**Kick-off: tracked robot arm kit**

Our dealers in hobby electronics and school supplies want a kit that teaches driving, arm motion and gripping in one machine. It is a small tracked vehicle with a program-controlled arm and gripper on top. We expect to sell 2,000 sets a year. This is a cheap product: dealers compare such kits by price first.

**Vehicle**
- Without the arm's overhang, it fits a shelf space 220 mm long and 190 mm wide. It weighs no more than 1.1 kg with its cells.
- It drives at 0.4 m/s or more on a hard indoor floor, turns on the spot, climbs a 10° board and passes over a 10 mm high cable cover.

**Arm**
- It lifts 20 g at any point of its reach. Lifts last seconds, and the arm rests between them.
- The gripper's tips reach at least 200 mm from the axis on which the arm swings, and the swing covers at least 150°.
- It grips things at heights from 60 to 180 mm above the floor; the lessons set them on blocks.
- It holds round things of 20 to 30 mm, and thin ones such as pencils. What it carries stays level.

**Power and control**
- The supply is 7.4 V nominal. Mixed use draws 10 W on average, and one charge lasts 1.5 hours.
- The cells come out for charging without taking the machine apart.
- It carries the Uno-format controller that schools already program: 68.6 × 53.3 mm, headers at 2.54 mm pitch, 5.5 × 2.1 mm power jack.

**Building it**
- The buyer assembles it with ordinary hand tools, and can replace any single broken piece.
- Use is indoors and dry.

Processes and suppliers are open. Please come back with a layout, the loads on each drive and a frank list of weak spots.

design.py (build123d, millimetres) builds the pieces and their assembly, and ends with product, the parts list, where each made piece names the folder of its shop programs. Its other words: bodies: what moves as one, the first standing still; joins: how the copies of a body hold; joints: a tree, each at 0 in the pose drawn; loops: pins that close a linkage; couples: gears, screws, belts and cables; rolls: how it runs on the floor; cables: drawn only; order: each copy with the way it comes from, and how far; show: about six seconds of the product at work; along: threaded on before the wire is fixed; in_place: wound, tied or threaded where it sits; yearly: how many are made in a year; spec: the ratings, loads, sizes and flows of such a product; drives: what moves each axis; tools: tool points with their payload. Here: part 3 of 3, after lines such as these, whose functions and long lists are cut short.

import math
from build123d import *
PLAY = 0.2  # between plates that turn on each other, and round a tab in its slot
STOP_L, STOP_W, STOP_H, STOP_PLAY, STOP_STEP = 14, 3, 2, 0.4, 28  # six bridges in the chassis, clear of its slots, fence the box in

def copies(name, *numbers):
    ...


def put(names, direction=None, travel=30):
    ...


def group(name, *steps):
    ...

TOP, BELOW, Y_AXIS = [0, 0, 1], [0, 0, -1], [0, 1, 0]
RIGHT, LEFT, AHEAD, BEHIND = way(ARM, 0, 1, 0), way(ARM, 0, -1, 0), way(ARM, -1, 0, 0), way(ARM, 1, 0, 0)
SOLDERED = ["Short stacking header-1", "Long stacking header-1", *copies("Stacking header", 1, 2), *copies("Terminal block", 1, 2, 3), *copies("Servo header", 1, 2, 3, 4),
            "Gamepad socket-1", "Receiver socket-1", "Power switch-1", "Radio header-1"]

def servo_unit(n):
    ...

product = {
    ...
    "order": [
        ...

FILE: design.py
        group("claw", put("Claw plate-1"), put(servo_unit(4), TOP, 20), put("Claw collar-1", TOP, 20), put("Left wrist lug-1", LEFT, 8), put("Right wrist lug-1", RIGHT, 8),
              put(copies("Claw screw", 1, 2, 3, 4), TOP, 25), put("Right jaw-1", BELOW, 10), put("Left jaw-1", BELOW, 10), put(copies("Jaw screw", 1, 2), TOP, 10),
              group("claw drive", put("Claw crank-1"), put("Claw horn-1", BELOW, 10), put("Horn screw-5", TOP, 10), put("Claw link-1", TOP, 10), put("Claw crank screw-1", TOP, 10)),
              put("@claw drive", BELOW, 12), put("Centre screw-4", BELOW, 6), put("Claw link screw-1", BELOW, 10)),
        put("@claw", AHEAD, 40), put("Pivot screw-3", LEFT, 10), put(copies("Pivot screw", 4, 5), RIGHT, 10),
        group("shield", put("Shield-1"), put(SOLDERED[:4], BELOW, 8), put([name for name in SOLDERED[4:] if name != "Power switch-1"], TOP, 8), put(["Power switch-1", "Switch slider-1"], TOP, 8)),
        put("@shield", TOP, 12), put(copies("Servo plug", 1, 2, 3, 4), TOP, 12), put("Barrel plug-1", [0, -1, 0], 15),
        {"put": ["Wire tie-1"], "in_place": "wound"},
        group("battery", put(["Battery box-1"]), put(copies("Battery cell", 1, 2), TOP, 25), put("Battery lid-1", TOP, 10), put("Lid screw-1", TOP, 12)),
        {"put": ["@battery"], "path": [[0, 0, STOP_H + PLAY], [100, 0, 0]]},
    ],
    "show": [
        {"move": {"roll": 120}, "seconds": 1.2},
        {"move": {"base": 35, "grip": 30}, "seconds": 0.7},
        {"move": {"shoulder": -60, "elbow": -28}, "seconds": 0.8},
        {"move": {"grip": 6}, "seconds": 0.4},
        {"move": {"shoulder": 10, "elbow": 40}, "seconds": 0.8},
        {"move": {"base": -60}, "seconds": 0.8},
        {"move": {"grip": 30}, "seconds": 0.4},
        {"move": {"base": 0, "shoulder": 0, "elbow": 0, "grip": 0, "roll": 0}, "seconds": 1.2},
    ],
    "spec": {"grams": 990, "size": [None, 167, None], "volts": 7.4, "watts": 10, "run_hours": 1.5},
}
